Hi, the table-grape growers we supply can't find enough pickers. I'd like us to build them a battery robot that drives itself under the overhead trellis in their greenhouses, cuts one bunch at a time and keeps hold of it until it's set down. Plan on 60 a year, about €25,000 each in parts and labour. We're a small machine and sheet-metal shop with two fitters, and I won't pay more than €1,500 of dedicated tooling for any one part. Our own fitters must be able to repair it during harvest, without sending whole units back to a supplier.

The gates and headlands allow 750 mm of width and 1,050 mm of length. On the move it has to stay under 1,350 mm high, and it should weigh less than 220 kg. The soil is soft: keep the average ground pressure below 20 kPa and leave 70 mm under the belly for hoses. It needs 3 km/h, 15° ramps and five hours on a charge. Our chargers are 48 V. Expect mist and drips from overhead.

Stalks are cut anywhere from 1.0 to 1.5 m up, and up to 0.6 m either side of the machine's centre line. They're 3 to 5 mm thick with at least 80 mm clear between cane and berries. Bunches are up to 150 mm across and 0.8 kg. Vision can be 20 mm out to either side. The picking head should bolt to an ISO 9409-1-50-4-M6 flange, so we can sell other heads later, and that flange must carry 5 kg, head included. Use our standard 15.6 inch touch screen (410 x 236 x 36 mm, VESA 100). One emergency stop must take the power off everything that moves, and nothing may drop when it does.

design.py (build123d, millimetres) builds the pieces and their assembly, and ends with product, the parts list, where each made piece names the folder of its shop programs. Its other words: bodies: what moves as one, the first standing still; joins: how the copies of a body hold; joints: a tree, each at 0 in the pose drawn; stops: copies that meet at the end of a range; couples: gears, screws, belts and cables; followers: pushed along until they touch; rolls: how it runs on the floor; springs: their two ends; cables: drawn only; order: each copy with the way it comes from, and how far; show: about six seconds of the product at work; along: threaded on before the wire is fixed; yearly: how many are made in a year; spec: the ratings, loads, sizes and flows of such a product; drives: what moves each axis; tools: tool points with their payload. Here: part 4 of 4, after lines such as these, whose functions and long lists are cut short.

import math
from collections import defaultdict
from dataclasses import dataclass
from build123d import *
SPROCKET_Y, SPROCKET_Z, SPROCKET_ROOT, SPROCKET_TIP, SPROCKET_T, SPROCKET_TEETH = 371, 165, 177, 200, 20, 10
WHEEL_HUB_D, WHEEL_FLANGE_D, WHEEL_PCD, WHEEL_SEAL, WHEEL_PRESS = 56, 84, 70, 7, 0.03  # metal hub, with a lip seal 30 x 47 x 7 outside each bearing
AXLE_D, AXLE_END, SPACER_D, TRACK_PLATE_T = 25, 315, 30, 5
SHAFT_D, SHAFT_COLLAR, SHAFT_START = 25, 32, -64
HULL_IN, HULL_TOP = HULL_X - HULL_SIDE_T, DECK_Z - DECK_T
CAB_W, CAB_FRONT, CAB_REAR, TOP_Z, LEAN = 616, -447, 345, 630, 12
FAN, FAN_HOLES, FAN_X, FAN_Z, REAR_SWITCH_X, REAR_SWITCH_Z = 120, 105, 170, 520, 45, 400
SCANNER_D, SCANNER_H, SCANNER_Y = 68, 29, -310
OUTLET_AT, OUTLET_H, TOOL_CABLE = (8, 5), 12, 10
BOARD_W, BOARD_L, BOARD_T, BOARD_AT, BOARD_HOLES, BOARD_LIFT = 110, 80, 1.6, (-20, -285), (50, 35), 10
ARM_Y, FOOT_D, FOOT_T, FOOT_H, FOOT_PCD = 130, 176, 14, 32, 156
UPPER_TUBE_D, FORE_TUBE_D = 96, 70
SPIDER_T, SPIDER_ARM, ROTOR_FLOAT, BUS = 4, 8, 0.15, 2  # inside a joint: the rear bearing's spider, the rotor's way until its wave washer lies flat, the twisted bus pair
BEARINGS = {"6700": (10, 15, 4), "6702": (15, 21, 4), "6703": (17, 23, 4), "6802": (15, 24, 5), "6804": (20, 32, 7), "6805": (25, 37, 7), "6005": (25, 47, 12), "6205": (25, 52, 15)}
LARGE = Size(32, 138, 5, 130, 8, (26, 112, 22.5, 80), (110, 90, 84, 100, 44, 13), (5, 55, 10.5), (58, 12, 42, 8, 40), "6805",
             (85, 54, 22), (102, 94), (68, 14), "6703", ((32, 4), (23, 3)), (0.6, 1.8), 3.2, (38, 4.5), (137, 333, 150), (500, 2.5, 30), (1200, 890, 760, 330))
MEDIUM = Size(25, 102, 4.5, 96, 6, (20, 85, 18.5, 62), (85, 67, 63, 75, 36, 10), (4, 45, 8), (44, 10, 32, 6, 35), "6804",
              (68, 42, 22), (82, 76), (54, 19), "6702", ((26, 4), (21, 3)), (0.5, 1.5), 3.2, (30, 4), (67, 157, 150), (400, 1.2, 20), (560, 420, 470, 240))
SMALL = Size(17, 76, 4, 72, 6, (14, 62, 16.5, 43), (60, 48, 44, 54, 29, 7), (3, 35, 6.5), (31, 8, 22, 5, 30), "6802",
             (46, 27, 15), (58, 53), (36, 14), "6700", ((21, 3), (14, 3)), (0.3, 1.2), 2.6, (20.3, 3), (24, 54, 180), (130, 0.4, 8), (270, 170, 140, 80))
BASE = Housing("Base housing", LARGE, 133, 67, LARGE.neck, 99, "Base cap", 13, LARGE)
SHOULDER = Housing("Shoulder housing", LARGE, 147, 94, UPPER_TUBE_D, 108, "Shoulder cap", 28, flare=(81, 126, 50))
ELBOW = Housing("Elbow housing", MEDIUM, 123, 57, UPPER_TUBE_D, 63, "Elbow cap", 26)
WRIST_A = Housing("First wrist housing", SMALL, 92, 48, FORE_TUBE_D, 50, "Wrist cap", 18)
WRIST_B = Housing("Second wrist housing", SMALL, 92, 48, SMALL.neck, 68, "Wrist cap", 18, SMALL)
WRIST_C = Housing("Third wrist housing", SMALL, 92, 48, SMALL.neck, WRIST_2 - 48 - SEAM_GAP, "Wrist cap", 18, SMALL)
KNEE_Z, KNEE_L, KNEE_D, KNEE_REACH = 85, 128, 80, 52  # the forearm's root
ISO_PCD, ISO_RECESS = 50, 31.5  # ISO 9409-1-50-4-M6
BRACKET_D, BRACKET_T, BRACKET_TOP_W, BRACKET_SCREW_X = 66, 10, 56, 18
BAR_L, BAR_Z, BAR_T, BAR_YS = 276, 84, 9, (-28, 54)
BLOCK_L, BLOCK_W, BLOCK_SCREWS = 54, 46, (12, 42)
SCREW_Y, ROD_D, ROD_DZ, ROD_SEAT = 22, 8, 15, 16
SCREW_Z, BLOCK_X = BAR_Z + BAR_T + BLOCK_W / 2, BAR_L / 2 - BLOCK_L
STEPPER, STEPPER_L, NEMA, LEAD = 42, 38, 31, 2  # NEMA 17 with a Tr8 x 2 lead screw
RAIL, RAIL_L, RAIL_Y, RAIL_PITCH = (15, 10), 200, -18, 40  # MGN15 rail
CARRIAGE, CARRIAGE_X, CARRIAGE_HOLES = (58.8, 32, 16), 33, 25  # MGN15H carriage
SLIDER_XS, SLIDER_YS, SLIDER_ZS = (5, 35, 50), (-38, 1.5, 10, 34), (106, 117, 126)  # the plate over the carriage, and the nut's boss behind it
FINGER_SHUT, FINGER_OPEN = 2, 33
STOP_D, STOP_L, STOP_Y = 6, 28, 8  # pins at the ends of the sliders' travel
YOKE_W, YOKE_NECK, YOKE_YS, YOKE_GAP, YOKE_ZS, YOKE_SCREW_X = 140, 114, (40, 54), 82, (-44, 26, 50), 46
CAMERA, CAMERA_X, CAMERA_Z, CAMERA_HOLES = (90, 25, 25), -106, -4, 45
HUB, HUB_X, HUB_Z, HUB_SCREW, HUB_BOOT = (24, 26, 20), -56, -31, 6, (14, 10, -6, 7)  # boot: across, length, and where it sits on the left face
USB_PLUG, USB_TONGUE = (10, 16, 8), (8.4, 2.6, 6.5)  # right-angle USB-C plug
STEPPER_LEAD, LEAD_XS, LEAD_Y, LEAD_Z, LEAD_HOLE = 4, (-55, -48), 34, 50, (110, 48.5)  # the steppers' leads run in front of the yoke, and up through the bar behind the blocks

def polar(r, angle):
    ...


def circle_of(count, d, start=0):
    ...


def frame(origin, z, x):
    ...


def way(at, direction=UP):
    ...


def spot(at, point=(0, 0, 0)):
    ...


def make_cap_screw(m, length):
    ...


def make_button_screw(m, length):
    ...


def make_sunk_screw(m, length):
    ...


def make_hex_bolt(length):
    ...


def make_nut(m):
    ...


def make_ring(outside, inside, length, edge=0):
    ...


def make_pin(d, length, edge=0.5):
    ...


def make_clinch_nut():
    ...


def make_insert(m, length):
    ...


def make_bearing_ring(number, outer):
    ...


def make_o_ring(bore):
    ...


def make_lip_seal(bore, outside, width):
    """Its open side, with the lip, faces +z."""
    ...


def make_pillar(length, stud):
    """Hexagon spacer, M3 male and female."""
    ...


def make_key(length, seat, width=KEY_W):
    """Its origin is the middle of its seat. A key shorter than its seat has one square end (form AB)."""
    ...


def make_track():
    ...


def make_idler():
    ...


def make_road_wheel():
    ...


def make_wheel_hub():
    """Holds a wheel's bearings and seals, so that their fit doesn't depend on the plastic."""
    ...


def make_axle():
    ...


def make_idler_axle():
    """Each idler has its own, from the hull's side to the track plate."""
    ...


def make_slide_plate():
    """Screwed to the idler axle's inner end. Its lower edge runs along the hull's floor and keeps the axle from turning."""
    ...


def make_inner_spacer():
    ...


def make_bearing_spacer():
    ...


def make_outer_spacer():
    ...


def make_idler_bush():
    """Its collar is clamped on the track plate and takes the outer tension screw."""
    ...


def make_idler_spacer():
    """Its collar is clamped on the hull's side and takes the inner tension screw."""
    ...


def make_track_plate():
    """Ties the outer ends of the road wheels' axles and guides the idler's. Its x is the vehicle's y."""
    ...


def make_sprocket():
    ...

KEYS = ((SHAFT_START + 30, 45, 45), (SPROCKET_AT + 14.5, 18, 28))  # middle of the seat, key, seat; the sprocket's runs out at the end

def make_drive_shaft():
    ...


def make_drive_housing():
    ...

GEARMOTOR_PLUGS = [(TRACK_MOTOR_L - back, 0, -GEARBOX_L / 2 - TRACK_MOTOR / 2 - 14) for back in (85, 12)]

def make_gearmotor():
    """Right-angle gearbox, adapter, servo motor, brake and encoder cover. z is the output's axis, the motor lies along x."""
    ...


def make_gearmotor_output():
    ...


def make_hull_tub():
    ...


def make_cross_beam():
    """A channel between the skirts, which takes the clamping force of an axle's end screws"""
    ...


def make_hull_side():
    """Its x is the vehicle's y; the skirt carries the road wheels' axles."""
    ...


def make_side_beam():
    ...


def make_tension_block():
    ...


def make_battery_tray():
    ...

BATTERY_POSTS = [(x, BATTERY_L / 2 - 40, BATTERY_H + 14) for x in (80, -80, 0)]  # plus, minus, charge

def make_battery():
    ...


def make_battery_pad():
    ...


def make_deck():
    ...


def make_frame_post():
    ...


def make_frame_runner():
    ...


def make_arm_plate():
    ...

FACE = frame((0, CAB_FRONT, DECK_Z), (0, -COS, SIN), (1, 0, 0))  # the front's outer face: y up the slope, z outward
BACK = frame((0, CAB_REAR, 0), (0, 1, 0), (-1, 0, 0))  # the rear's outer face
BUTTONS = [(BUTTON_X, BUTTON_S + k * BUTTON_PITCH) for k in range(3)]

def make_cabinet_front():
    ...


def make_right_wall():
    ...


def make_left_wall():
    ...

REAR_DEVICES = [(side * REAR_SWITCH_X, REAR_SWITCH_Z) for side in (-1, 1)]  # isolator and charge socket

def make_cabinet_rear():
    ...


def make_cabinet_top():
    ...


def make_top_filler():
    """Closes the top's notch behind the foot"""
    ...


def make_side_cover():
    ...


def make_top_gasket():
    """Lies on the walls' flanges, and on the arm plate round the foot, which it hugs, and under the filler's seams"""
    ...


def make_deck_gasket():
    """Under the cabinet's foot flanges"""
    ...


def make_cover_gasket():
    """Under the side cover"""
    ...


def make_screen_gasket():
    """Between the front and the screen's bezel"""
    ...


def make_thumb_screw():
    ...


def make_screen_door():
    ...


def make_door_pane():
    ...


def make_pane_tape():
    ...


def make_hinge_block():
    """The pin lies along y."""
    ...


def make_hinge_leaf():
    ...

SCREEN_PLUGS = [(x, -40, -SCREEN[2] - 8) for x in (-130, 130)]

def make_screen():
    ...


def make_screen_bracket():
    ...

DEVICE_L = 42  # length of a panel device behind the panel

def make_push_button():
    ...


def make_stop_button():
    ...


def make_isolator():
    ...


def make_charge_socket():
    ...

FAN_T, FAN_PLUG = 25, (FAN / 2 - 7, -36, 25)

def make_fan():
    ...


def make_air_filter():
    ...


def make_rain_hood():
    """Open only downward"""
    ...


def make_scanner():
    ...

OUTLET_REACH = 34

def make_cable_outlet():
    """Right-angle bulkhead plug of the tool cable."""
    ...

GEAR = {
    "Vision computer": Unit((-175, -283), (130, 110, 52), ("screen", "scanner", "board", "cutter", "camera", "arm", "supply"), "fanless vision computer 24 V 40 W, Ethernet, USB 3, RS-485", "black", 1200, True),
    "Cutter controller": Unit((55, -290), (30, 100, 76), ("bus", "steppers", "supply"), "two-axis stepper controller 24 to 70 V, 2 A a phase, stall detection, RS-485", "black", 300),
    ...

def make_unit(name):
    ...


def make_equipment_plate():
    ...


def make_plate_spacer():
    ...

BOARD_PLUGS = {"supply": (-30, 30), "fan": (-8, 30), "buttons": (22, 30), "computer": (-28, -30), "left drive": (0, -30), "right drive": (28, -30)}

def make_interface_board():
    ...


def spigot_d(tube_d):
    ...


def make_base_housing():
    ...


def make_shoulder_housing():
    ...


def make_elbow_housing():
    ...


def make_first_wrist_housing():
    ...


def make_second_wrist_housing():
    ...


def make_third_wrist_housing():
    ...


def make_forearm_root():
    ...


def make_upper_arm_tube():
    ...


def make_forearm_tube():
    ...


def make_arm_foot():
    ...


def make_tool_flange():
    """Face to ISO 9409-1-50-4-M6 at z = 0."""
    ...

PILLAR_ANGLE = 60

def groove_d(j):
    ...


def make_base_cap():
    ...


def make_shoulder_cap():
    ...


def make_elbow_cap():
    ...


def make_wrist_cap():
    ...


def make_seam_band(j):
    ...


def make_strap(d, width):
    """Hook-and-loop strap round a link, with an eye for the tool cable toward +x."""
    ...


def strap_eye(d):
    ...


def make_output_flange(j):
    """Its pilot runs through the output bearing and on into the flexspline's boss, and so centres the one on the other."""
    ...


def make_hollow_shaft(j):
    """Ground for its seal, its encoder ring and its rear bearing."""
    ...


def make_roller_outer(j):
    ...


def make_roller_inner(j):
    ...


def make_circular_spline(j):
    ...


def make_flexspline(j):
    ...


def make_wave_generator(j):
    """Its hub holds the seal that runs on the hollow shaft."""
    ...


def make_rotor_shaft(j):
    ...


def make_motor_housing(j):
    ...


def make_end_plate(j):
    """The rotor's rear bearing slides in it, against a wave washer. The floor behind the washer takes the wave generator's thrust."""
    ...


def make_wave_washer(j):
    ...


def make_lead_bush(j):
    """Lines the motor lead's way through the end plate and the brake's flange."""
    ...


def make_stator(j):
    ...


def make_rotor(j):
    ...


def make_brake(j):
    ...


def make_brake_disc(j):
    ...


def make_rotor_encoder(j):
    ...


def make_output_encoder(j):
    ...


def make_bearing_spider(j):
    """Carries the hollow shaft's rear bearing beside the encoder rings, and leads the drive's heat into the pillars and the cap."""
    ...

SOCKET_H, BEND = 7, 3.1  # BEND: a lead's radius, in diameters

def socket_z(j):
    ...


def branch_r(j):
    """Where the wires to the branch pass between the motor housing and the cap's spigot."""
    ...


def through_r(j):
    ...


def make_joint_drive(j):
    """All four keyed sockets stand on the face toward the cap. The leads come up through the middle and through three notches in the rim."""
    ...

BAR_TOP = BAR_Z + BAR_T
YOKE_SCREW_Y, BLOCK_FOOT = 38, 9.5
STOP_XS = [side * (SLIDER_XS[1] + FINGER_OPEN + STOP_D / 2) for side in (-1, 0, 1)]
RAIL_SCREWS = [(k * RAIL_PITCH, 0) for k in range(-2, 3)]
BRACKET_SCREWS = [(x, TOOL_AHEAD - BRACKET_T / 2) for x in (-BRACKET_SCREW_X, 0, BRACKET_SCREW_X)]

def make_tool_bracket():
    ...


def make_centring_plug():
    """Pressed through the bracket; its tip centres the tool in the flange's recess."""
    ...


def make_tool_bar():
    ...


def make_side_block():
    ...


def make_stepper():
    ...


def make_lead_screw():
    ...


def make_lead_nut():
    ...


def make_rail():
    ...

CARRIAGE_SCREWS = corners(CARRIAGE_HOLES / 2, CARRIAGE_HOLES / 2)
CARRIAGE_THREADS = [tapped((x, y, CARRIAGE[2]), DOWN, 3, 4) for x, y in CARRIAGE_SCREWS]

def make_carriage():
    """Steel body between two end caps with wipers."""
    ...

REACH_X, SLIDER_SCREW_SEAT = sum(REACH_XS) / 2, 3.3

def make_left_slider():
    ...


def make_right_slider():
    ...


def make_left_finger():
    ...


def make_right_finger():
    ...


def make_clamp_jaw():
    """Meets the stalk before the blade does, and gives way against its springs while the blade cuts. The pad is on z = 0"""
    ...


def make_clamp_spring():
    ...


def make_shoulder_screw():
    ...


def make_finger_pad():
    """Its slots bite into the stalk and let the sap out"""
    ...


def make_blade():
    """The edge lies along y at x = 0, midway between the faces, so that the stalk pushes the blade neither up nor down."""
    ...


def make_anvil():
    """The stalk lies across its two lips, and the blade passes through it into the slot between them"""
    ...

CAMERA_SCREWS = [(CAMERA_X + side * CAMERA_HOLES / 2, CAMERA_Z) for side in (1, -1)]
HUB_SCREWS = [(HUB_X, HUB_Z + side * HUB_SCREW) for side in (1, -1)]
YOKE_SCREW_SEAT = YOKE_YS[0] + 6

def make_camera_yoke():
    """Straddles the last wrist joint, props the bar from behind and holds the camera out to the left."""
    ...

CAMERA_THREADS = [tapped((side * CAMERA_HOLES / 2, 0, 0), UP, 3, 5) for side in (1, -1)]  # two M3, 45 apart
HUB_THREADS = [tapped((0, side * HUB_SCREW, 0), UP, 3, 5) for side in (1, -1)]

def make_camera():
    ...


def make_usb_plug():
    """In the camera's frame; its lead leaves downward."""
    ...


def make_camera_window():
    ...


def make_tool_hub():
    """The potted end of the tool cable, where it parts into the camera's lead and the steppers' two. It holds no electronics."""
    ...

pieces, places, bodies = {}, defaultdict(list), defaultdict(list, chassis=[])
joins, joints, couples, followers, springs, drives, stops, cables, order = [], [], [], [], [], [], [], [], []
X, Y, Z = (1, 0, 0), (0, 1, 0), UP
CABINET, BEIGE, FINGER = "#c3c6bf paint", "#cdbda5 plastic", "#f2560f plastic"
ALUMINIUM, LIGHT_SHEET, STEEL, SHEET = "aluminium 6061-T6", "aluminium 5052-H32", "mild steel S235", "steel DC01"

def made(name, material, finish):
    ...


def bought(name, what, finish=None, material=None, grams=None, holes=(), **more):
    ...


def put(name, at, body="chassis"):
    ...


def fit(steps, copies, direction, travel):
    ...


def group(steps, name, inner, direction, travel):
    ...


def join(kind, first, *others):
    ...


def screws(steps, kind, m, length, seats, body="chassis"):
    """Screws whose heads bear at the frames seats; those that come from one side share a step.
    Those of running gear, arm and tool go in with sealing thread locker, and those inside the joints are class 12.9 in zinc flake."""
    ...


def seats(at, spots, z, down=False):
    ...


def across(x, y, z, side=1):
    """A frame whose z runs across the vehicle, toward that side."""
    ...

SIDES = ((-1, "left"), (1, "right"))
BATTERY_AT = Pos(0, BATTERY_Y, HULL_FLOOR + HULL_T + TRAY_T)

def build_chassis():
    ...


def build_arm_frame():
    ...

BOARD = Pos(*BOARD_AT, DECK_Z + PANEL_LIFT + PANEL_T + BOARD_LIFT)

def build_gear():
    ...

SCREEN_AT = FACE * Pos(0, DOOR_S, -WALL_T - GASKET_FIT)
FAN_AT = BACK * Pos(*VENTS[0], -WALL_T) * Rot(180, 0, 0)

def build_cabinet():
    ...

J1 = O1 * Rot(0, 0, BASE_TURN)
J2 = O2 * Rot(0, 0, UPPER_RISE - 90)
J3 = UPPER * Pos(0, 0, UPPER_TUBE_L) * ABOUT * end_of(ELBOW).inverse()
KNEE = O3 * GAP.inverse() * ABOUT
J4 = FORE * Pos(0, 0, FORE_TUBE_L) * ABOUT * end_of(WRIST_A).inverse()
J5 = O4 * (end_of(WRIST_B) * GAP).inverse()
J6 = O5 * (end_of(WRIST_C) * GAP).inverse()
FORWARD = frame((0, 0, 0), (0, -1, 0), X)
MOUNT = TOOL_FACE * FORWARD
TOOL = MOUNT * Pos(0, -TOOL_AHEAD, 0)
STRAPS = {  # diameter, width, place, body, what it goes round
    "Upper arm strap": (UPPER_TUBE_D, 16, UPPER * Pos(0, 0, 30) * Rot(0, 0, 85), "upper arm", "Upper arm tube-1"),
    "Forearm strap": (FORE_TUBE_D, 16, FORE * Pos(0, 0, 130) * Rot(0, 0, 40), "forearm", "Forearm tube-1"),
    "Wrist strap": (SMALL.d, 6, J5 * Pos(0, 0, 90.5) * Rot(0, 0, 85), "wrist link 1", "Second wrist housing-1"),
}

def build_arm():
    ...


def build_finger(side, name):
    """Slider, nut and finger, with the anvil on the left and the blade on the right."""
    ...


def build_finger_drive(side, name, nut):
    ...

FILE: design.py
def build_tool():
    steps, yoke, up, ahead, plate, facing = [], [], way(TOOL), way(TOOL, (0, -1, 0)), MOUNT * FORWARD, TOOL * FORWARD
    bracket = fit(steps, put(made("Tool bracket", ALUMINIUM, "#a8977f anodised"), plate, "tool"), ahead, 10)
    join("press", bracket, fit(steps, put(made("Centring plug", ALUMINIUM, "aluminium"), plate, "tool"), ahead, 25))
    bar = fit(steps, put(made("Tool bar", ALUMINIUM, "#45403a anodised"), TOOL, "tool"), up, 20)
    pins = fit(steps, [put(bought("Stop pin", f"hardened dowel pin ISO 8734 {STOP_D} m6 x {STOP_L}", "steel", "bearing steel 100Cr6"), TOOL * Pos(x, STOP_Y, BAR_Z + 1), "tool") for x in STOP_XS], up, 20)
    join("press", bar, *pins)
    for side, name in SIDES:
        stops.extend({"joint": f"{name} finger", "at": end, "between": [f"{name.title()} slider-1", pin]} for end, pin in ((-FINGER_SHUT, pins[1]), (FINGER_OPEN, pins[1 + side])))
    frame_piece = fit(yoke, put(made("Camera yoke", "PA12", BEIGE), TOOL, "tool"), up, 10)
    props = [(side * YOKE_SCREW_X, YOKE_SCREW_Y) for side in (1, -1)]
    join("press", frame_piece, *fit(yoke, [put(bought("Insert M5", "INSERT M5x10"), at, "tool") for at in seats(TOOL, props, BAR_Z)], up, 15))
    lens, camera = facing * Pos(CAMERA_X, CAMERA_Z, -YOKE_YS[0]), "stereo depth camera 90 x 25 x 25, USB 3, 5 V 3 W"
    case, _ = fit(yoke, [put(bought("Camera", camera, "aluminium", "aluminium", 68, CAMERA_THREADS), lens, "tool"),
                         put(bought("Camera window", camera, "black", "glass", 4), lens * Pos(0, 0, CAMERA[2] - 1), "tool")], ahead, 20)
    hub = bought("Tool hub", "potted breakout of the hybrid tool cable: USB 3 and two stepper leads", BEIGE, "PA6", 25, HUB_THREADS)
    fit(yoke, put(hub, facing * Pos(HUB_X, HUB_Z, -YOKE_YS[0]), "tool"), ahead, 20)
    screws(yoke, "Cap", 3, 10, seats(facing, CAMERA_SCREWS + HUB_SCREWS, -YOKE_SCREW_SEAT, True), "tool")
    join("press", case, fit(yoke, put(bought("USB plug", "right-angle USB-C plug, moulded on the camera's lead", "#b9b2a6 plastic", "PVC", 4), lens, "tool"), way(TOOL, (-1, 0, 0)), 15))
    group(steps, "yoke", yoke, way(TOOL, Y), 80)
    screws(steps, "Cap", 5, 12, seats(TOOL, BRACKET_SCREWS + props, BAR_TOP - 5.2), "tool")
    rail, nuts = TOOL * Pos(0, RAIL_Y, BAR_TOP), []
    fit(steps, put(bought("Rail", f"stainless miniature guide rail MGN15, {RAIL_L} long", "steel", "stainless steel 420", 210), rail, "tool"), up, 20)
    screws(steps, "Cap", 3, 12, seats(rail, RAIL_SCREWS, RAIL[1] - 4.5), "tool")
    bought("Carriage", "stainless ball carriage MGN15H, light preload, with wipers", "#45403a plastic", "stainless steel 420", 92, CARRIAGE_THREADS)
    for side, name in SIDES:
        at, (jaw, nut) = rail * Pos(side * CARRIAGE_X, 0, 0), build_finger(side, name)
        fit(steps, put("Carriage", at, f"{name} jaw"), way(TOOL, (side, 0, 0)), RAIL_L / 2)
        group(steps, f"{name} jaw", jaw, up, 60)
        screws(steps, "Cap", 3, 8, seats(at, CARRIAGE_SCREWS, SLIDER_ZS[1] - SLIDER_SCREW_SEAT - BAR_TOP), f"{name} jaw")
        nuts.append(nut)
    (left, left_case), (right, right_case) = (build_finger_drive(side, name, nut) for (side, name), nut in zip(SIDES, nuts))
    group(steps, "left motor", left, way(TOOL, (-1, 0, 0)), 150)
    rods = fit(steps, [put(bought("Tie rod", "hardened and ground shaft 8 h6 x 200", "chrome", "stainless steel 420"), TOOL * across(-BLOCK_X - ROD_SEAT, SCREW_Y, SCREW_Z + z), "tool")
                       for z in (ROD_DZ, -ROD_DZ)], way(TOOL, X), 240)
    group(steps, "right motor", right, way(TOOL, X), 150)
    for block_ in (left_case, right_case):
        join("press", block_, *rods)
    screws(steps, "Cap", 4, 16, seats(TOOL, [(side * (BLOCK_X + x), SCREW_Y + y) for side in (1, -1) for x in BLOCK_SCREWS for y in (-BLOCK_FOOT, BLOCK_FOOT)], BAR_Z, True), "tool")
    group(order, "tool", steps, ahead, 90)
    screws(order, "Cap", 6, 14, seats(plate, circle_of(4, ISO_PCD), BRACKET_T - 6), "tool")


# ---------------------------------------------------------------- cables
def on(body, at, *points):
    return [(body, Vector(spot(at, p))) for p in points]


def rounded(d, corners_):
    """Body, point and direction along straight runs, whose corners are rounded to three diameters and more."""
    spots = [p for _, p in corners_]
    runs = [b - a for a, b in zip(spots, spots[1:])]
    through = [(corners_[0][0], spots[0], runs[0])]
    wants = [0, *(3.05 * d * math.tan(math.radians(u.get_angle(v)) / 2) for u, v in zip(runs, runs[1:])), 0]
    for k in range(1, len(spots) - 1):
        body, u, v = corners_[k][0], runs[k - 1], runs[k]
        if wants[k] < 0.01:
            through.append((body, spots[k], u))
            continue
        room = min(u.length / (wants[k - 1] + wants[k]), v.length / (wants[k] + wants[k + 1]), 1.6)
        through += [(body, spots[k] - u.normalized() * wants[k] * room, u), (body, spots[k] + v.normalized() * wants[k] * room, v)]
    through.append((corners_[-1][0], spots[-1], runs[-1]))
    return [(body, p, v.normalized()) for (body, p, v), before in zip(through, [None, *through]) if not before or (p - before[1]).length > 0.3]


def lay(d, finish, through):
    cables.append({"d": d, "finish": finish, "through": [[body, [round(c, 2) for c in p], [round(c, 4) for c in v]] for body, p, v in through]})


def cable(d, corners_, finish="black rubber"):
    lay(d, finish, rounded(d, corners_))


def harness(d, corners_):
    """Plus, bus pair and minus, without a sheath so that they can twist. They lie side by side across each bend."""
    through, sides = rounded(d, corners_), {}
    for k, ((_, _, u), (_, _, v)) in enumerate(zip(through, through[1:])):
        if u.cross(v).length > 0.1:
            side = u.cross(v).normalized()
            sides[k] = sides[k + 1] = -side if sides and side.dot(sides[max(sides)]) < 0 else side
    beside = lambda k: (sides[max([n for n in sides if n <= k] or [min(sides)])] + sides[min([n for n in sides if n >= k] or [max(sides)])]).normalized()
    for place, across_, finish in ((1, d, "red rubber"), (0, BUS, "yellow rubber"), (-1, d, "black rubber")):
        lay(across_, finish, [(body, p + beside(k) * place * (d + BUS + 0.2) / 2, v) for k, (body, p, v) in enumerate(through)])


def via_shaft(h, at, body, output_body):
    """From the drive's middle socket down the hollow shaft."""
    j = h.size
    return on(body, at, (*polar(through_r(j), PILLAR_ANGLE), socket_z(j)), (0, 0, socket_z(j)), (0, 0, j.z_plate)) + on(output_body, at, (0, 0, 20))


def via_branch(h, at, body):
    """From the drive's outer socket, through the notch in its rim and along the motor to the branch's axis."""
    j, r = h.size, branch_r(h.size)
    return on(body, at, (r - BEND * j.wire, 0, socket_z(j)), (r, 0, socket_z(j)), (r, 0, h.branch_z))


def plug(unit, name):
    u = GEAR[unit]
    return [Vector(*u.at, u.floor) + Vector(u.plug(name))]


def lead(d, start, end, height, *between, finish="black rubber"):
    """A lead in the cabinet: from each end's last point straight up or down to height, and across."""
    spots = [*start, Vector(start[-1].X, start[-1].Y, height), *(Vector(x, y, height) for x, y in between), Vector(end[-1].X, end[-1].Y, height), *end[::-1]]
    cable(d, [("chassis", p) for p, before in zip(spots, [None, *spots]) if before is None or (p - before).length > 0.01], finish)


def lay_cabinet_leads():
    tail = lambda at, point, out: [Vector(spot(at, point)), Vector(spot(at, Vector(point) + Vector(0, 0, out)))]
    post = lambda k: [Vector(spot(BATTERY_AT, BATTERY_POSTS[k]))]
    terminal, relay, computer = (lambda name, unit=unit: plug(unit, name) for unit in ("Terminal block", "Safety relay", "Vision computer"))
    header = lambda name: [Vector(spot(BOARD, (*BOARD_PLUGS[name], BOARD_T)))]
    button = lambda k: tail(FACE, (*BUTTONS[k], -DEVICE_L), 20 * k - 60)
    rear = lambda k, x: tail(BACK, (REAR_DEVICES[k][0] + x, REAR_SWITCH_Z, -DEVICE_L), -35)
    outlet = lambda x: [Vector(OUTLET_AT[0] + x, OUTLET_AT[1], TOP_Z - 12)]
    red, yellow, blue = "red rubber", "yellow rubber", "blue rubber"
    # 48 V
    lead(8, post(0), plug("Fuse holder", "in"), 420, finish=red)
    lead(8, plug("Fuse holder", "out"), rear(0, 4.5), 470, finish=red)
    lead(8, rear(0, -4.5), terminal("plus"), 490, (100, 0), finish=red)
    lead(8, post(1), terminal("minus"), 445)
    lead(6, post(2), plug("Charge fuse", "battery"), 385, (-8, -20))
    lead(6, plug("Charge fuse", "socket"), rear(1, 0), 460)
    lead(6, terminal("converter"), plug("Converter", "in"), 390)
    # 48 V switched
    lead(8, terminal("contactor"), plug("Contactor", "in"), 430, finish=red)
    lead(8, plug("Contactor", "out"), plug("Second contactor", "in"), 416, finish=red)
    lead(8, plug("Second contactor", "out"), terminal("switched in"), 455, finish=red)
    lead(8, terminal("arm"), plug("Arm controller", "supply"), 505)
    lead(8, terminal("right track"), plug("Right track drive", "supply"), 450)
    lead(8, terminal("left track"), plug("Left track drive", "supply"), 520, (150, -100), (0, -30), (-205, -30))
    lead(5, terminal("cutter"), plug("Cutter controller", "supply"), 484, (240, -110), (240, -205))
    # 24 V
    lead(5, plug("Converter", "out"), terminal("24 V in"), 405, (250, -280))
    lead(4, terminal("computer"), computer("supply"), 478)
    lead(4, terminal("relay"), relay("supply"), 440)
    lead(4, terminal("board"), header("supply"), 468, (205, -205), (150, -215))
    lead(4, terminal("screen"), tail(SCREEN_AT, SCREEN_PLUGS[1], -30), 500, (235, -250))
    lead(4, terminal("scanner"), [Vector(5, SCANNER_Y, TOP_Z - 8)], 560)
    lead(4, terminal("arm logic"), plug("Arm controller", "logic"), 600)
    # stop circuit
    lead(4, button(0), relay("stop"), 530, (280, -250), finish=yellow)
    lead(4, button(2), relay("reset"), 542)
    lead(4, relay("first coil"), plug("Contactor", "coil"), 426, finish=yellow)
    lead(4, relay("second coil"), plug("Second contactor", "coil"), 426, finish=yellow)
    lead(4, relay("arm"), plug("Arm controller", "stop"), 462, finish=yellow)
    # signals and motors
    lead(4, button(1), header("buttons"), 490)
    lead(5, computer("arm"), plug("Arm controller", "computer"), 425, finish=blue)
    lead(5, computer("scanner"), [Vector(-5, SCANNER_Y, TOP_Z - 8)], 560, finish=blue)
    lead(5, computer("screen"), tail(SCREEN_AT, SCREEN_PLUGS[0], -25), 510, (-180, -300), (-180, -350))
    lead(4, computer("board"), header("computer"), 395)
    lead(4, computer("cutter"), plug("Cutter controller", "bus"), 435, (30, -290))
    lead(5, computer("camera"), outlet(-4), 580)
    lead(6, plug("Cutter controller", "steppers"), outlet(4), 570)
    lead(4, header("left drive"), plug("Left track drive", "bus"), 540, (-235, -40))
    lead(4, header("right drive"), plug("Right track drive", "bus"), 552, (245, -20))
    lead(4, header("fan"), tail(FAN_AT, FAN_PLUG, 25), 590, (-100, 0), (-100, 270))
    for side, name in SIDES:
        motor = frame((side * HULL_IN, SPROCKET_Y, SPROCKET_Z), (side, 0, 0), (0, -1, 0))
        for socket, end, d, finish in zip(GEARMOTOR_PLUGS, ("motor", "encoder"), (8, 6), ("orange rubber", "green rubber")):
            lead(d, tail(motor, socket, -30), plug(f"{name.title()} track drive", end), 445, finish=finish)


def lay_arm_cables():
    start = plug("Arm controller", "arm")[0]
    harness(LARGE.wire, via_shaft(BASE, J1, "turret", "chassis") + on("chassis", Pos(), (0, ARM_Y, 556), (start.X, start.Y, 556), tuple(start)))
    harness(LARGE.wire, via_branch(BASE, J1, "turret") + via_shaft(SHOULDER, J2, "upper arm", "turret")[::-1])
    harness(MEDIUM.wire, via_branch(SHOULDER, J2, "upper arm") + via_branch(ELBOW, J3, "upper arm")[::-1])
    harness(SMALL.wire, via_shaft(ELBOW, J3, "upper arm", "forearm") + on("forearm", KNEE, (0, 0, KNEE_Z)) + via_branch(WRIST_A, J4, "forearm")[::-1])
    harness(SMALL.wire, via_shaft(WRIST_A, J4, "forearm", "wrist link 1") + via_branch(WRIST_B, J5, "wrist link 1")[::-1])
    harness(SMALL.wire, via_shaft(WRIST_B, J5, "wrist link 1", "wrist link 2") + via_branch(WRIST_C, J6, "wrist link 2")[::-1])


def lay_tool_cables():
    def strap(name, first, second):
        d, width, at, body, _ = STRAPS[name]
        return on(body, at, *[(strap_eye(d), 0, z) for z in (first, math.copysign(width / 2, first), math.copysign(width / 2, second), second)])

    # The outside cable has a loop for every joint's whole range: 970 from the outlet to the first strap, for base and shoulder together,
    # 800 across the elbow, 500 across wrist 1, and 540 on to the tool. The loops lie behind the arm
    x, y, z, low = OUTLET_AT[0] + OUTLET_REACH, OUTLET_AT[1], TOP_Z + OUTLET_H, TOP_Z + TOOL_CABLE / 2 + 2
    face, boot, world = HUB_X - HUB[0] / 2, (YOKE_YS[0] - HUB_BOOT[3], HUB_Z + HUB_BOOT[2]), Pos()
    cable(TOOL_CABLE, on("chassis", world, (x, y, z), (85, y, z), (195, 15, low), (170, 310, low)) + on("turret", world, (65, 405, 680), (180, 450, 690))
          + on("upper arm", world, (293, 325, 698), (293, 305, 774)) + strap("Upper arm strap", 45, -42)
          + on("upper arm", world, (185, 235, 668), (-45, 265, 668), (-45, 300, 760), (135, 335, 760))
          + on("forearm", world, (45, 400, 910)) + strap("Forearm strap", -55, 45) + on("forearm", world, (-5, 175, 925))
          + on("wrist link 1", world, (60, 165, 872), (85, 285, 878), (152, 275, 875)) + strap("Wrist strap", 34, -45) + on("wrist link 1", world, (178, 240, 965))
          + on("wrist link 2", world, (185, 265, 1050)) + on("tool", TOOL, (-60, 200, 10), (-104, 100, -28), (-116, *boot), (face - HUB_BOOT[1], *boot)))
    x, y = CAMERA_X - (CAMERA[0] + USB_PLUG[0]) / 2, YOKE_YS[0] - CAMERA[2] / 2
    cable(6, on("tool", TOOL, (x, y, CAMERA_Z + 6 - USB_PLUG[1]), (x, y, -55), (-92, y, HUB_Z + 8), (face, y, HUB_Z + 8)))
    for (side, _), x, over in zip(SIDES, LEAD_XS, ([(LEAD_XS[0], 24), (-72, 40)], [(LEAD_XS[1], LEAD_Z), (48, LEAD_Z), (66, 56)])):  # nowhere behind the yoke, where the wrist sweeps past
        u, v = side * LEAD_HOLE[0], LEAD_HOLE[1]
        cable(STEPPER_LEAD, on("tool", TOOL, (x, LEAD_Y, HUB_Z + HUB[1] / 2), *[(a, LEAD_Y, b) for a, b in over], (u, v, BAR_Z - 12), (u, v, SCREW_Z),
                               (side * (BAR_L / 2 + STEPPER_L - 9), v, SCREW_Z)), "white rubber")


build_chassis()
build_arm_frame()
build_gear()
build_cabinet()
build_arm()
build_tool()
lay_cabinet_leads()
lay_arm_cables()
lay_tool_cables()


def copies(name, piece):
    return [at * piece for at in places[name]]


if __name__ == "__main__":
    assembly = Compound(children=[
        *copies("Hull tub", make_hull_tub()),  # Hull tub
        *copies("Battery tray", make_battery_tray()),  # Battery tray
        *copies("Cross beam", make_cross_beam()),  # Cross beam
        *copies("Hull side", make_hull_side()),  # Hull side
        *copies("Side beam", make_side_beam()),  # Side beam
        *copies("Tension block", make_tension_block()),  # Tension block
        *copies("Gearmotor", make_gearmotor()),  # Gearmotor
        *copies("Gearmotor output", make_gearmotor_output()),  # Gearmotor output
        *copies("Drive housing", make_drive_housing()),  # Drive housing
        *copies("Bearing 6205 inner ring", make_bearing_ring("6205", False)),  # Bearing 6205 inner ring
        *copies("Bearing 6205 outer ring", make_bearing_ring("6205", True)),  # Bearing 6205 outer ring
        *copies("Drive shaft", make_drive_shaft()),  # Drive shaft
        *copies("Circlip", make_ring(30, 23.9, 1.2)),  # Circlip
        *copies("Shaft seal", make_lip_seal(SHAFT_COLLAR, BEARINGS["6205"][1], 7)),  # Shaft seal
        *copies("Key 45", make_key(*KEYS[0][1:])),  # Key 45
        *copies("Key 18", make_key(*KEYS[1][1:])),  # Key 18
        *copies("Cap screw M8x25", make_cap_screw(8, 25)),  # Cap screw M8x25
        *copies("Sprocket", make_sprocket()),  # Sprocket
        *copies("Shaft washer", make_ring(36, 10.5, 4, 0.3)),  # Shaft washer
        *copies("Hex screw M10x20", make_hex_bolt(20)),  # Hex screw M10x20
        *copies("Axle", make_axle()),  # Axle
        *copies("Idler axle", make_idler_axle()),  # Idler axle
        *copies("Slide plate", make_slide_plate()),  # Slide plate
        *copies("Hex screw M10x25", make_hex_bolt(25)),  # Hex screw M10x25
        *copies("Idler spacer", make_idler_spacer()),  # Idler spacer
        *copies("Hex screw M10x55", make_hex_bolt(55)),  # Hex screw M10x55
        *copies("Nut M10", make_nut(10)),  # Nut M10
        *copies("Wheel hub", make_wheel_hub()),  # Wheel hub
        *copies("Bearing 6005 inner ring", make_bearing_ring("6005", False)),  # Bearing 6005 inner ring
        *copies("Bearing 6005 outer ring", make_bearing_ring("6005", True)),  # Bearing 6005 outer ring
        *copies("Bearing spacer", make_bearing_spacer()),  # Bearing spacer
        *copies("Wheel seal", make_lip_seal(SPACER_D, BEARINGS["6005"][1], WHEEL_SEAL)),  # Wheel seal
        *copies("Idler", make_idler()),  # Idler
        *copies("Cap screw M6x25", make_cap_screw(6, 25)),  # Cap screw M6x25
        *copies("Idler bush", make_idler_bush()),  # Idler bush
        *copies("Inner spacer", make_inner_spacer()),  # Inner spacer
        *copies("Road wheel", make_road_wheel()),  # Road wheel
        *copies("Outer spacer", make_outer_spacer()),  # Outer spacer
        *copies("Track", make_track()),  # Track
        *copies("Track plate", make_track_plate()),  # Track plate
        *copies("Washer M10", make_ring(20, 10.5, 2)),  # Washer M10
        *copies("Battery", make_battery()),  # Battery
        *copies("Deck", make_deck()),  # Deck
        *copies("Clinch nut", make_clinch_nut()),  # Clinch nut
        *copies("Button screw M8x12", make_button_screw(8, 12)),  # Button screw M8x12
        *copies("Arm plate", make_arm_plate()),  # Arm plate
        *copies("Frame post", make_frame_post()),  # Frame post
        *copies("Frame runner", make_frame_runner()),  # Frame runner
        *copies("Dowel 6x20", make_pin(6, 20)),  # Dowel 6x20
        *copies("Cap screw M8x20", make_cap_screw(8, 20)),  # Cap screw M8x20
        *copies("Plate spacer", make_plate_spacer()),  # Plate spacer
        *copies("Equipment plate", make_equipment_plate()),  # Equipment plate
        *copies("Battery pad", make_battery_pad()),  # Battery pad
        *copies("Cap screw M8x35", make_cap_screw(8, 35)),  # Cap screw M8x35
        *copies("Vision computer", make_unit("Vision computer")),  # Vision computer
        *copies("Cutter controller", make_unit("Cutter controller")),  # Cutter controller
        *copies("Converter", make_unit("Converter")),  # Converter

        *copies("Arm controller", make_unit("Arm controller")),  # Arm controller
        *copies("Fuse holder", make_unit("Fuse holder")),  # Fuse holder
        *copies("Charge fuse", make_unit("Charge fuse")),  # Charge fuse
        *copies("Contactor", make_unit("Contactor")),  # Contactor
        *copies("Second contactor", make_unit("Second contactor")),  # Second contactor
        *copies("Safety relay", make_unit("Safety relay")),  # Safety relay
        *copies("Terminal block", make_unit("Terminal block")),  # Terminal block
        *copies("Left track drive", make_unit("Left track drive")),  # Left track drive
        *copies("Right track drive", make_unit("Right track drive")),  # Right track drive
        *copies("Button screw M4x6", make_button_screw(4, 6)),  # Button screw M4x6
        *copies("Pillar 10 stud 6", make_pillar(10, 6)),  # Pillar 10 stud 6
        *copies("Interface board", make_interface_board()),  # Interface board
        *copies("Button screw M3x6", make_button_screw(3, 6)),  # Button screw M3x6
        *copies("Cabinet front", make_cabinet_front()),  # Cabinet front
        *copies("Left wall", make_left_wall()),  # Left wall
        *copies("Right wall", make_right_wall()),  # Right wall
        *copies("Cabinet rear", make_cabinet_rear()),  # Cabinet rear
        *copies("Stud M4x10", make_pin(4, 10, 0)),  # Stud M4x10
        *copies("Screen door", make_screen_door()),  # Screen door
        *copies("Hinge block", make_hinge_block()),  # Hinge block
        *copies("Hinge leaf", make_hinge_leaf()),  # Hinge leaf
        *copies("Magnet", make_pin(10, 10, 0)),  # Magnet
        *copies("Pane tape", make_pane_tape()),  # Pane tape
        *copies("Door pane", make_door_pane()),  # Door pane
        *copies("Screen gasket", make_screen_gasket()),  # Screen gasket
        *copies("Screen", make_screen()),  # Screen
        *copies("Screen bracket", make_screen_bracket()),  # Screen bracket
        *copies("Button screw M4x8", make_button_screw(4, 8)),  # Button screw M4x8
        *copies("Nut M4", make_nut(4)),  # Nut M4
        *copies("Stop button", make_stop_button()),  # Stop button
        *copies("Panel nut", make_nut(22)),  # Panel nut
        *copies("Cycle button", make_push_button()),  # Cycle button
        *copies("Reset button", make_push_button()),  # Reset button
        *copies("Isolator", make_isolator()),  # Isolator
        *copies("Charge socket", make_charge_socket()),  # Charge socket
        *copies("Fan", make_fan()),  # Fan
        *copies("Air filter", make_air_filter()),  # Air filter
        *copies("Rain hood", make_rain_hood()),  # Rain hood
        *copies("Button screw M4x12", make_button_screw(4, 12)),  # Button screw M4x12
        *copies("Deck gasket", make_deck_gasket()),  # Deck gasket
        *copies("Button screw M5x10", make_button_screw(5, 10)),  # Button screw M5x10
        *copies("Top gasket", make_top_gasket()),  # Top gasket
        *copies("Cabinet top", make_cabinet_top()),  # Cabinet top
        *copies("Scanner", make_scanner()),  # Scanner
        *copies("Cable outlet", make_cable_outlet()),  # Cable outlet
        *copies("Top filler", make_top_filler()),  # Top filler
        *copies("Cover gasket", make_cover_gasket()),  # Cover gasket
        *copies("Side cover", make_side_cover()),  # Side cover
        *copies("Thumb screw", make_thumb_screw()),  # Thumb screw
        *copies("Arm foot", make_arm_foot()),  # Arm foot
        *copies("Motor housing 32", make_motor_housing(LARGE)),  # Motor housing 32
        *copies("Bearing 6805 inner ring", make_bearing_ring("6805", False)),  # Bearing 6805 inner ring
        *copies("Bearing 6805 outer ring", make_bearing_ring("6805", True)),  # Bearing 6805 outer ring
        *copies("Stator 32", make_stator(LARGE)),  # Stator 32
        *copies("Rotor shaft 32", make_rotor_shaft(LARGE)),  # Rotor shaft 32
        *copies("Rotor 32", make_rotor(LARGE)),  # Rotor 32
        *copies("Wave washer 32", make_wave_washer(LARGE)),  # Wave washer 32
        *copies("End plate 32", make_end_plate(LARGE)),  # End plate 32
        *copies("Brake 32", make_brake(LARGE)),  # Brake 32
        *copies("Brake disc 32", make_brake_disc(LARGE)),  # Brake disc 32
        *copies("Lead bush 32", make_lead_bush(LARGE)),  # Lead bush 32
        *copies("Pillar 20 stud 15", make_pillar(20, 15)),  # Pillar 20 stud 15
        *copies("Rotor encoder 32", make_rotor_encoder(LARGE)),  # Rotor encoder 32
        *copies("Rotor seal 32", make_lip_seal(LARGE.shaft, *LARGE.seals[0])),  # Rotor seal 32
        *copies("Wave generator 32", make_wave_generator(LARGE)),  # Wave generator 32
        *copies("Hollow shaft seal 32", make_lip_seal(LARGE.tube, *LARGE.seals[1])),  # Hollow shaft seal 32
        *copies("Circular spline 32", make_circular_spline(LARGE)),  # Circular spline 32
        *copies("Flexspline 32", make_flexspline(LARGE)),  # Flexspline 32
        *copies("Base housing", make_base_housing()),  # Base housing
        *copies("Roller outer ring 32", make_roller_outer(LARGE)),  # Roller outer ring 32
        *copies("Roller inner ring 32", make_roller_inner(LARGE)),  # Roller inner ring 32
        *copies("Cap screw M5x55", make_cap_screw(5, 55)),  # Cap screw M5x55
        *copies("Output flange 32", make_output_flange(LARGE)),  # Output flange 32
        *copies("Hollow shaft 32", make_hollow_shaft(LARGE)),  # Hollow shaft 32
        *copies("Cap screw M8x40", make_cap_screw(8, 40)),  # Cap screw M8x40
        *copies("Output encoder 32", make_output_encoder(LARGE)),  # Output encoder 32
        *copies("Bearing spider 32", make_bearing_spider(LARGE)),  # Bearing spider 32
        *copies("Bearing 6703 inner ring", make_bearing_ring("6703", False)),  # Bearing 6703 inner ring
        *copies("Bearing 6703 outer ring", make_bearing_ring("6703", True)),  # Bearing 6703 outer ring
        *copies("Joint drive 32", make_joint_drive(LARGE)),  # Joint drive 32
        *copies("Pillar 11 stud 10", make_pillar(11, 10)),  # Pillar 11 stud 10
        *copies("Shoulder housing", make_shoulder_housing()),  # Shoulder housing
        *copies("Pillar 40 stud 10", make_pillar(40, 10)),  # Pillar 40 stud 10
        *copies("Sunk screw M4x10", make_sunk_screw(4, 10)),  # Sunk screw M4x10
        *copies("Seam band 32", make_seam_band(LARGE)),  # Seam band 32
        *copies("Base cap", make_base_cap()),  # Base cap
        *copies("Cap seal 32", make_o_ring(groove_d(LARGE))),  # Cap seal 32
        *copies("Sunk screw M3x8", make_sunk_screw(3, 8)),  # Sunk screw M3x8
        *copies("Tube seal 96", make_o_ring(spigot_d(UPPER_TUBE_D))),  # Tube seal 96
        *copies("Upper arm tube", make_upper_arm_tube()),  # Upper arm tube
        *copies("Motor housing 25", make_motor_housing(MEDIUM)),  # Motor housing 25
        *copies("Bearing 6804 inner ring", make_bearing_ring("6804", False)),  # Bearing 6804 inner ring
        *copies("Bearing 6804 outer ring", make_bearing_ring("6804", True)),  # Bearing 6804 outer ring
        *copies("Stator 25", make_stator(MEDIUM)),  # Stator 25
        *copies("Rotor shaft 25", make_rotor_shaft(MEDIUM)),  # Rotor shaft 25
        *copies("Rotor 25", make_rotor(MEDIUM)),  # Rotor 25
        *copies("Wave washer 25", make_wave_washer(MEDIUM)),  # Wave washer 25
        *copies("End plate 25", make_end_plate(MEDIUM)),  # End plate 25
        *copies("Brake 25", make_brake(MEDIUM)),  # Brake 25
        *copies("Brake disc 25", make_brake_disc(MEDIUM)),  # Brake disc 25
        *copies("Lead bush 25", make_lead_bush(MEDIUM)),  # Lead bush 25
        *copies("Pillar 25 stud 15", make_pillar(25, 15)),  # Pillar 25 stud 15
        *copies("Rotor encoder 25", make_rotor_encoder(MEDIUM)),  # Rotor encoder 25
        *copies("Rotor seal 25", make_lip_seal(MEDIUM.shaft, *MEDIUM.seals[0])),  # Rotor seal 25
        *copies("Wave generator 25", make_wave_generator(MEDIUM)),  # Wave generator 25
        *copies("Hollow shaft seal 25", make_lip_seal(MEDIUM.tube, *MEDIUM.seals[1])),  # Hollow shaft seal 25
        *copies("Circular spline 25", make_circular_spline(MEDIUM)),  # Circular spline 25
        *copies("Flexspline 25", make_flexspline(MEDIUM)),  # Flexspline 25
        *copies("Elbow housing", make_elbow_housing()),  # Elbow housing
        *copies("Roller outer ring 25", make_roller_outer(MEDIUM)),  # Roller outer ring 25
        *copies("Roller inner ring 25", make_roller_inner(MEDIUM)),  # Roller inner ring 25
        *copies("Cap screw M4x45", make_cap_screw(4, 45)),  # Cap screw M4x45
        *copies("Output flange 25", make_output_flange(MEDIUM)),  # Output flange 25
        *copies("Hollow shaft 25", make_hollow_shaft(MEDIUM)),  # Hollow shaft 25
        *copies("Cap screw M6x35", make_cap_screw(6, 35)),  # Cap screw M6x35
        *copies("Output encoder 25", make_output_encoder(MEDIUM)),  # Output encoder 25
        *copies("Bearing spider 25", make_bearing_spider(MEDIUM)),  # Bearing spider 25
        *copies("Bearing 6702 inner ring", make_bearing_ring("6702", False)),  # Bearing 6702 inner ring
        *copies("Bearing 6702 outer ring", make_bearing_ring("6702", True)),  # Bearing 6702 outer ring
        *copies("Joint drive 25", make_joint_drive(MEDIUM)),  # Joint drive 25
        *copies("Pillar 20 stud 10", make_pillar(20, 10)),  # Pillar 20 stud 10
        *copies("Shoulder cap", make_shoulder_cap()),  # Shoulder cap
        *copies("Forearm root", make_forearm_root()),  # Forearm root
        *copies("Seam band 25", make_seam_band(MEDIUM)),  # Seam band 25
        *copies("Tube seal 70", make_o_ring(spigot_d(FORE_TUBE_D))),  # Tube seal 70
        *copies("Forearm tube", make_forearm_tube()),  # Forearm tube
        *copies("Motor housing 17", make_motor_housing(SMALL)),  # Motor housing 17
        *copies("Bearing 6802 inner ring", make_bearing_ring("6802", False)),  # Bearing 6802 inner ring
        *copies("Bearing 6802 outer ring", make_bearing_ring("6802", True)),  # Bearing 6802 outer ring
        *copies("Stator 17", make_stator(SMALL)),  # Stator 17
        *copies("Rotor shaft 17", make_rotor_shaft(SMALL)),  # Rotor shaft 17
        *copies("Rotor 17", make_rotor(SMALL)),  # Rotor 17
        *copies("Wave washer 17", make_wave_washer(SMALL)),  # Wave washer 17
        *copies("End plate 17", make_end_plate(SMALL)),  # End plate 17
        *copies("Brake 17", make_brake(SMALL)),  # Brake 17
        *copies("Brake disc 17", make_brake_disc(SMALL)),  # Brake disc 17
        *copies("Lead bush 17", make_lead_bush(SMALL)),  # Lead bush 17
        *copies("Rotor encoder 17", make_rotor_encoder(SMALL)),  # Rotor encoder 17
        *copies("Rotor seal 17", make_lip_seal(SMALL.shaft, *SMALL.seals[0])),  # Rotor seal 17
        *copies("Wave generator 17", make_wave_generator(SMALL)),  # Wave generator 17
        *copies("Hollow shaft seal 17", make_lip_seal(SMALL.tube, *SMALL.seals[1])),  # Hollow shaft seal 17
        *copies("Circular spline 17", make_circular_spline(SMALL)),  # Circular spline 17
        *copies("Flexspline 17", make_flexspline(SMALL)),  # Flexspline 17
        *copies("First wrist housing", make_first_wrist_housing()),  # First wrist housing
        *copies("Roller outer ring 17", make_roller_outer(SMALL)),  # Roller outer ring 17
        *copies("Roller inner ring 17", make_roller_inner(SMALL)),  # Roller inner ring 17
        *copies("Cap screw M3x35", make_cap_screw(3, 35)),  # Cap screw M3x35
        *copies("Output flange 17", make_output_flange(SMALL)),  # Output flange 17
        *copies("Hollow shaft 17", make_hollow_shaft(SMALL)),  # Hollow shaft 17
        *copies("Cap screw M5x30", make_cap_screw(5, 30)),  # Cap screw M5x30
        *copies("Output encoder 17", make_output_encoder(SMALL)),  # Output encoder 17
        *copies("Bearing spider 17", make_bearing_spider(SMALL)),  # Bearing spider 17
        *copies("Bearing 6700 inner ring", make_bearing_ring("6700", False)),  # Bearing 6700 inner ring
        *copies("Bearing 6700 outer ring", make_bearing_ring("6700", True)),  # Bearing 6700 outer ring
        *copies("Joint drive 17", make_joint_drive(SMALL)),  # Joint drive 17
        *copies("Pillar 8 stud 10", make_pillar(8, 10)),  # Pillar 8 stud 10
        *copies("Second wrist housing", make_second_wrist_housing()),  # Second wrist housing
        *copies("Seam band 17", make_seam_band(SMALL)),  # Seam band 17
        *copies("Third wrist housing", make_third_wrist_housing()),  # Third wrist housing
        *copies("Wrist cap", make_wrist_cap()),  # Wrist cap
        *copies("Cap seal 17", make_o_ring(groove_d(SMALL))),  # Cap seal 17
        *copies("Tool flange", make_tool_flange()),  # Tool flange
        *copies("Dowel 6x16", make_pin(6, 16)),  # Dowel 6x16
        *copies("Elbow cap", make_elbow_cap()),  # Elbow cap
        *copies("Cap seal 25", make_o_ring(groove_d(MEDIUM))),  # Cap seal 25
        *copies("Upper arm strap", make_strap(*STRAPS["Upper arm strap"][:2])),  # Upper arm strap
        *copies("Forearm strap", make_strap(*STRAPS["Forearm strap"][:2])),  # Forearm strap
        *copies("Wrist strap", make_strap(*STRAPS["Wrist strap"][:2])),  # Wrist strap
        *copies("Tool bracket", make_tool_bracket()),  # Tool bracket
        *copies("Centring plug", make_centring_plug()),  # Centring plug
        *copies("Tool bar", make_tool_bar()),  # Tool bar
        *copies("Stop pin", make_pin(STOP_D, STOP_L)),  # Stop pin
        *copies("Camera yoke", make_camera_yoke()),  # Camera yoke
        *copies("Insert M5", make_insert(5, 10)),  # Insert M5
        *copies("Camera", make_camera()),  # Camera
        *copies("Camera window", make_camera_window()),  # Camera window
        *copies("Tool hub", make_tool_hub()),  # Tool hub
        *copies("Cap screw M3x10", make_cap_screw(3, 10)),  # Cap screw M3x10
        *copies("USB plug", make_usb_plug()),  # USB plug
        *copies("Cap screw M5x12", make_cap_screw(5, 12)),  # Cap screw M5x12
        *copies("Rail", make_rail()),  # Rail
        *copies("Cap screw M3x12", make_cap_screw(3, 12)),  # Cap screw M3x12
        *copies("Carriage", make_carriage()),  # Carriage
        *copies("Left slider", make_left_slider()),  # Left slider
        *copies("Lead nut", make_lead_nut()),  # Lead nut
        *copies("Left finger", make_left_finger()),  # Left finger
        *copies("Insert M4", make_insert(4, 8)),  # Insert M4
        *copies("Finger pad", make_finger_pad()),  # Finger pad
        *copies("Cap screw M4x16", make_cap_screw(4, 16)),  # Cap screw M4x16
        *copies("Anvil", make_anvil()),  # Anvil
        *copies("Cap screw M3x8", make_cap_screw(3, 8)),  # Cap screw M3x8
        *copies("Right slider", make_right_slider()),  # Right slider
        *copies("Right finger", make_right_finger()),  # Right finger
        *copies("Clamp spring", make_clamp_spring()),  # Clamp spring
        *copies("Clamp jaw", make_clamp_jaw()),  # Clamp jaw
        *copies("Shoulder screw", make_shoulder_screw()),  # Shoulder screw
        *copies("Blade", make_blade()),  # Blade
        *copies("Button screw M4x10", make_button_screw(4, 10)),  # Button screw M4x10
        *copies("Side block", make_side_block()),  # Side block
        *copies("Stepper", make_stepper()),  # Stepper
        *copies("Lead screw", make_lead_screw()),  # Lead screw
        *copies("Tie rod", make_pin(ROD_D, 2 * (BLOCK_X + ROD_SEAT))),  # Tie rod
        *copies("Cap screw M6x14", make_cap_screw(6, 14)),  # Cap screw M6x14
    ])

product = {
    "name": "Tracked grape-picking robot",
    "yearly": 60,
    "pieces": pieces,
    "bodies": dict(bodies),
    "joins": joins,
    # The arm's ranges are its joints' own. The controller keeps it off the cabinet and itself
    "joints": joints,
    "stops": stops,
    "couples": couples,
    "followers": followers,
    "springs": springs,
    "drives": drives,
    "rolls": {"along": [0, -1, 0], "wheels": []},
    "tools": [{"on": "Tool flange-1", "at": list(spot(MOUNT)), "payload_kg": 5}],
    # Rails. 48 V: battery, 40 Ah, through the 80 A fuse and the isolator to the terminal block. The charge socket, 20 A, reaches the battery's own charge port through a 25 A fuse.
    # 48 V switched: two contactors in series, 150 A each, to the arm controller (40 A), the two track drives (20 A each, 35 A at peak torque) and the cutter controller (4 A).
    # 24 V: converter, 14 A, to computer, screen, scanner, safety relay, interface board and the arm controller's logic; no drive hangs on it. 5 V: on the interface board, 0.1 A; the camera's by USB.
    # Track motors: one power and brake cable (orange) and one encoder cable (green) each, from their drives; these take RS-485 from the interface board.
    # Arm: plus, minus and a twisted bus pair, loose, from the controller through the hollow shafts, from drive to drive. The PTFE cores are 4 mm2 (3.2 across) up to the elbow,
    # behind the controller's 40 A limit and its fuse, and 2.5 mm2 (2.6 across) behind the elbow drive's 25 A fuse. Each drive has a lead to its stator and to its brake, and reads both encoder rings.
    # Tool: the outside cable carries the camera's USB 3 and the steppers' eight cores from the cutter controller, which takes RS-485 from the computer. The steppers find zero on the stop pins.
    # Stop: both contacts of the stop button go to the safety relay. Each of its two channels drops one contactor, which takes the power from tracks, arm and cutter; all brakes close,
    # and the lead screws lock themselves. Each coil's lead brings the mirror contact back, so that the amber button resets only if both have opened. The relay also signals the arm controller.
    # The cycle button and the fan hang on the interface board; scanner and arm controller on the computer's Ethernet.
    # The 8 mm leads are single cores of 16 mm2 up to the terminal block and the contactors, and 2 x 4 mm2 from there. Plugs and clips of the cabinet's leads are left off
    "cables": cables,
    "order": order,
    "show": [
        {"move": {"roll": 300, "left track": 180, "right track": 180}, "seconds": 1.2},
        {"move": {"base": 30, "shoulder": 35, "elbow": -55, "wrist 1": -20, "left finger": FINGER_OPEN, "right finger": FINGER_OPEN}, "seconds": 1.5},
        {"move": {"shoulder": 52, "elbow": -82, "wrist 1": -30, "wrist 2": 20, "wrist 3": 12}, "seconds": 0.8},
        {"move": {"left finger": -FINGER_SHUT, "right finger": -FINGER_SHUT}, "seconds": 1.1},
        {"move": {"base": 100, "shoulder": 75, "elbow": -40, "wrist 1": 35, "wrist 2": 0, "wrist 3": 0}, "seconds": 1.5},
        {"move": {"left finger": 15, "right finger": 15}, "seconds": 0.6},
        {"move": {"base": 0, "shoulder": 0, "elbow": 0, "wrist 1": 0, "left finger": 0, "right finger": 0}, "seconds": 1.5},
    ],
    "spec": {
        "grams": 170000,
        "mates": [["Tool flange-1", "PCD 50"], ["Screen bracket-1", "VESA 100"], ["Side block-1", "NEMA 17"]],
        "volts": 48,
        "run_hours": 5,
    },
}
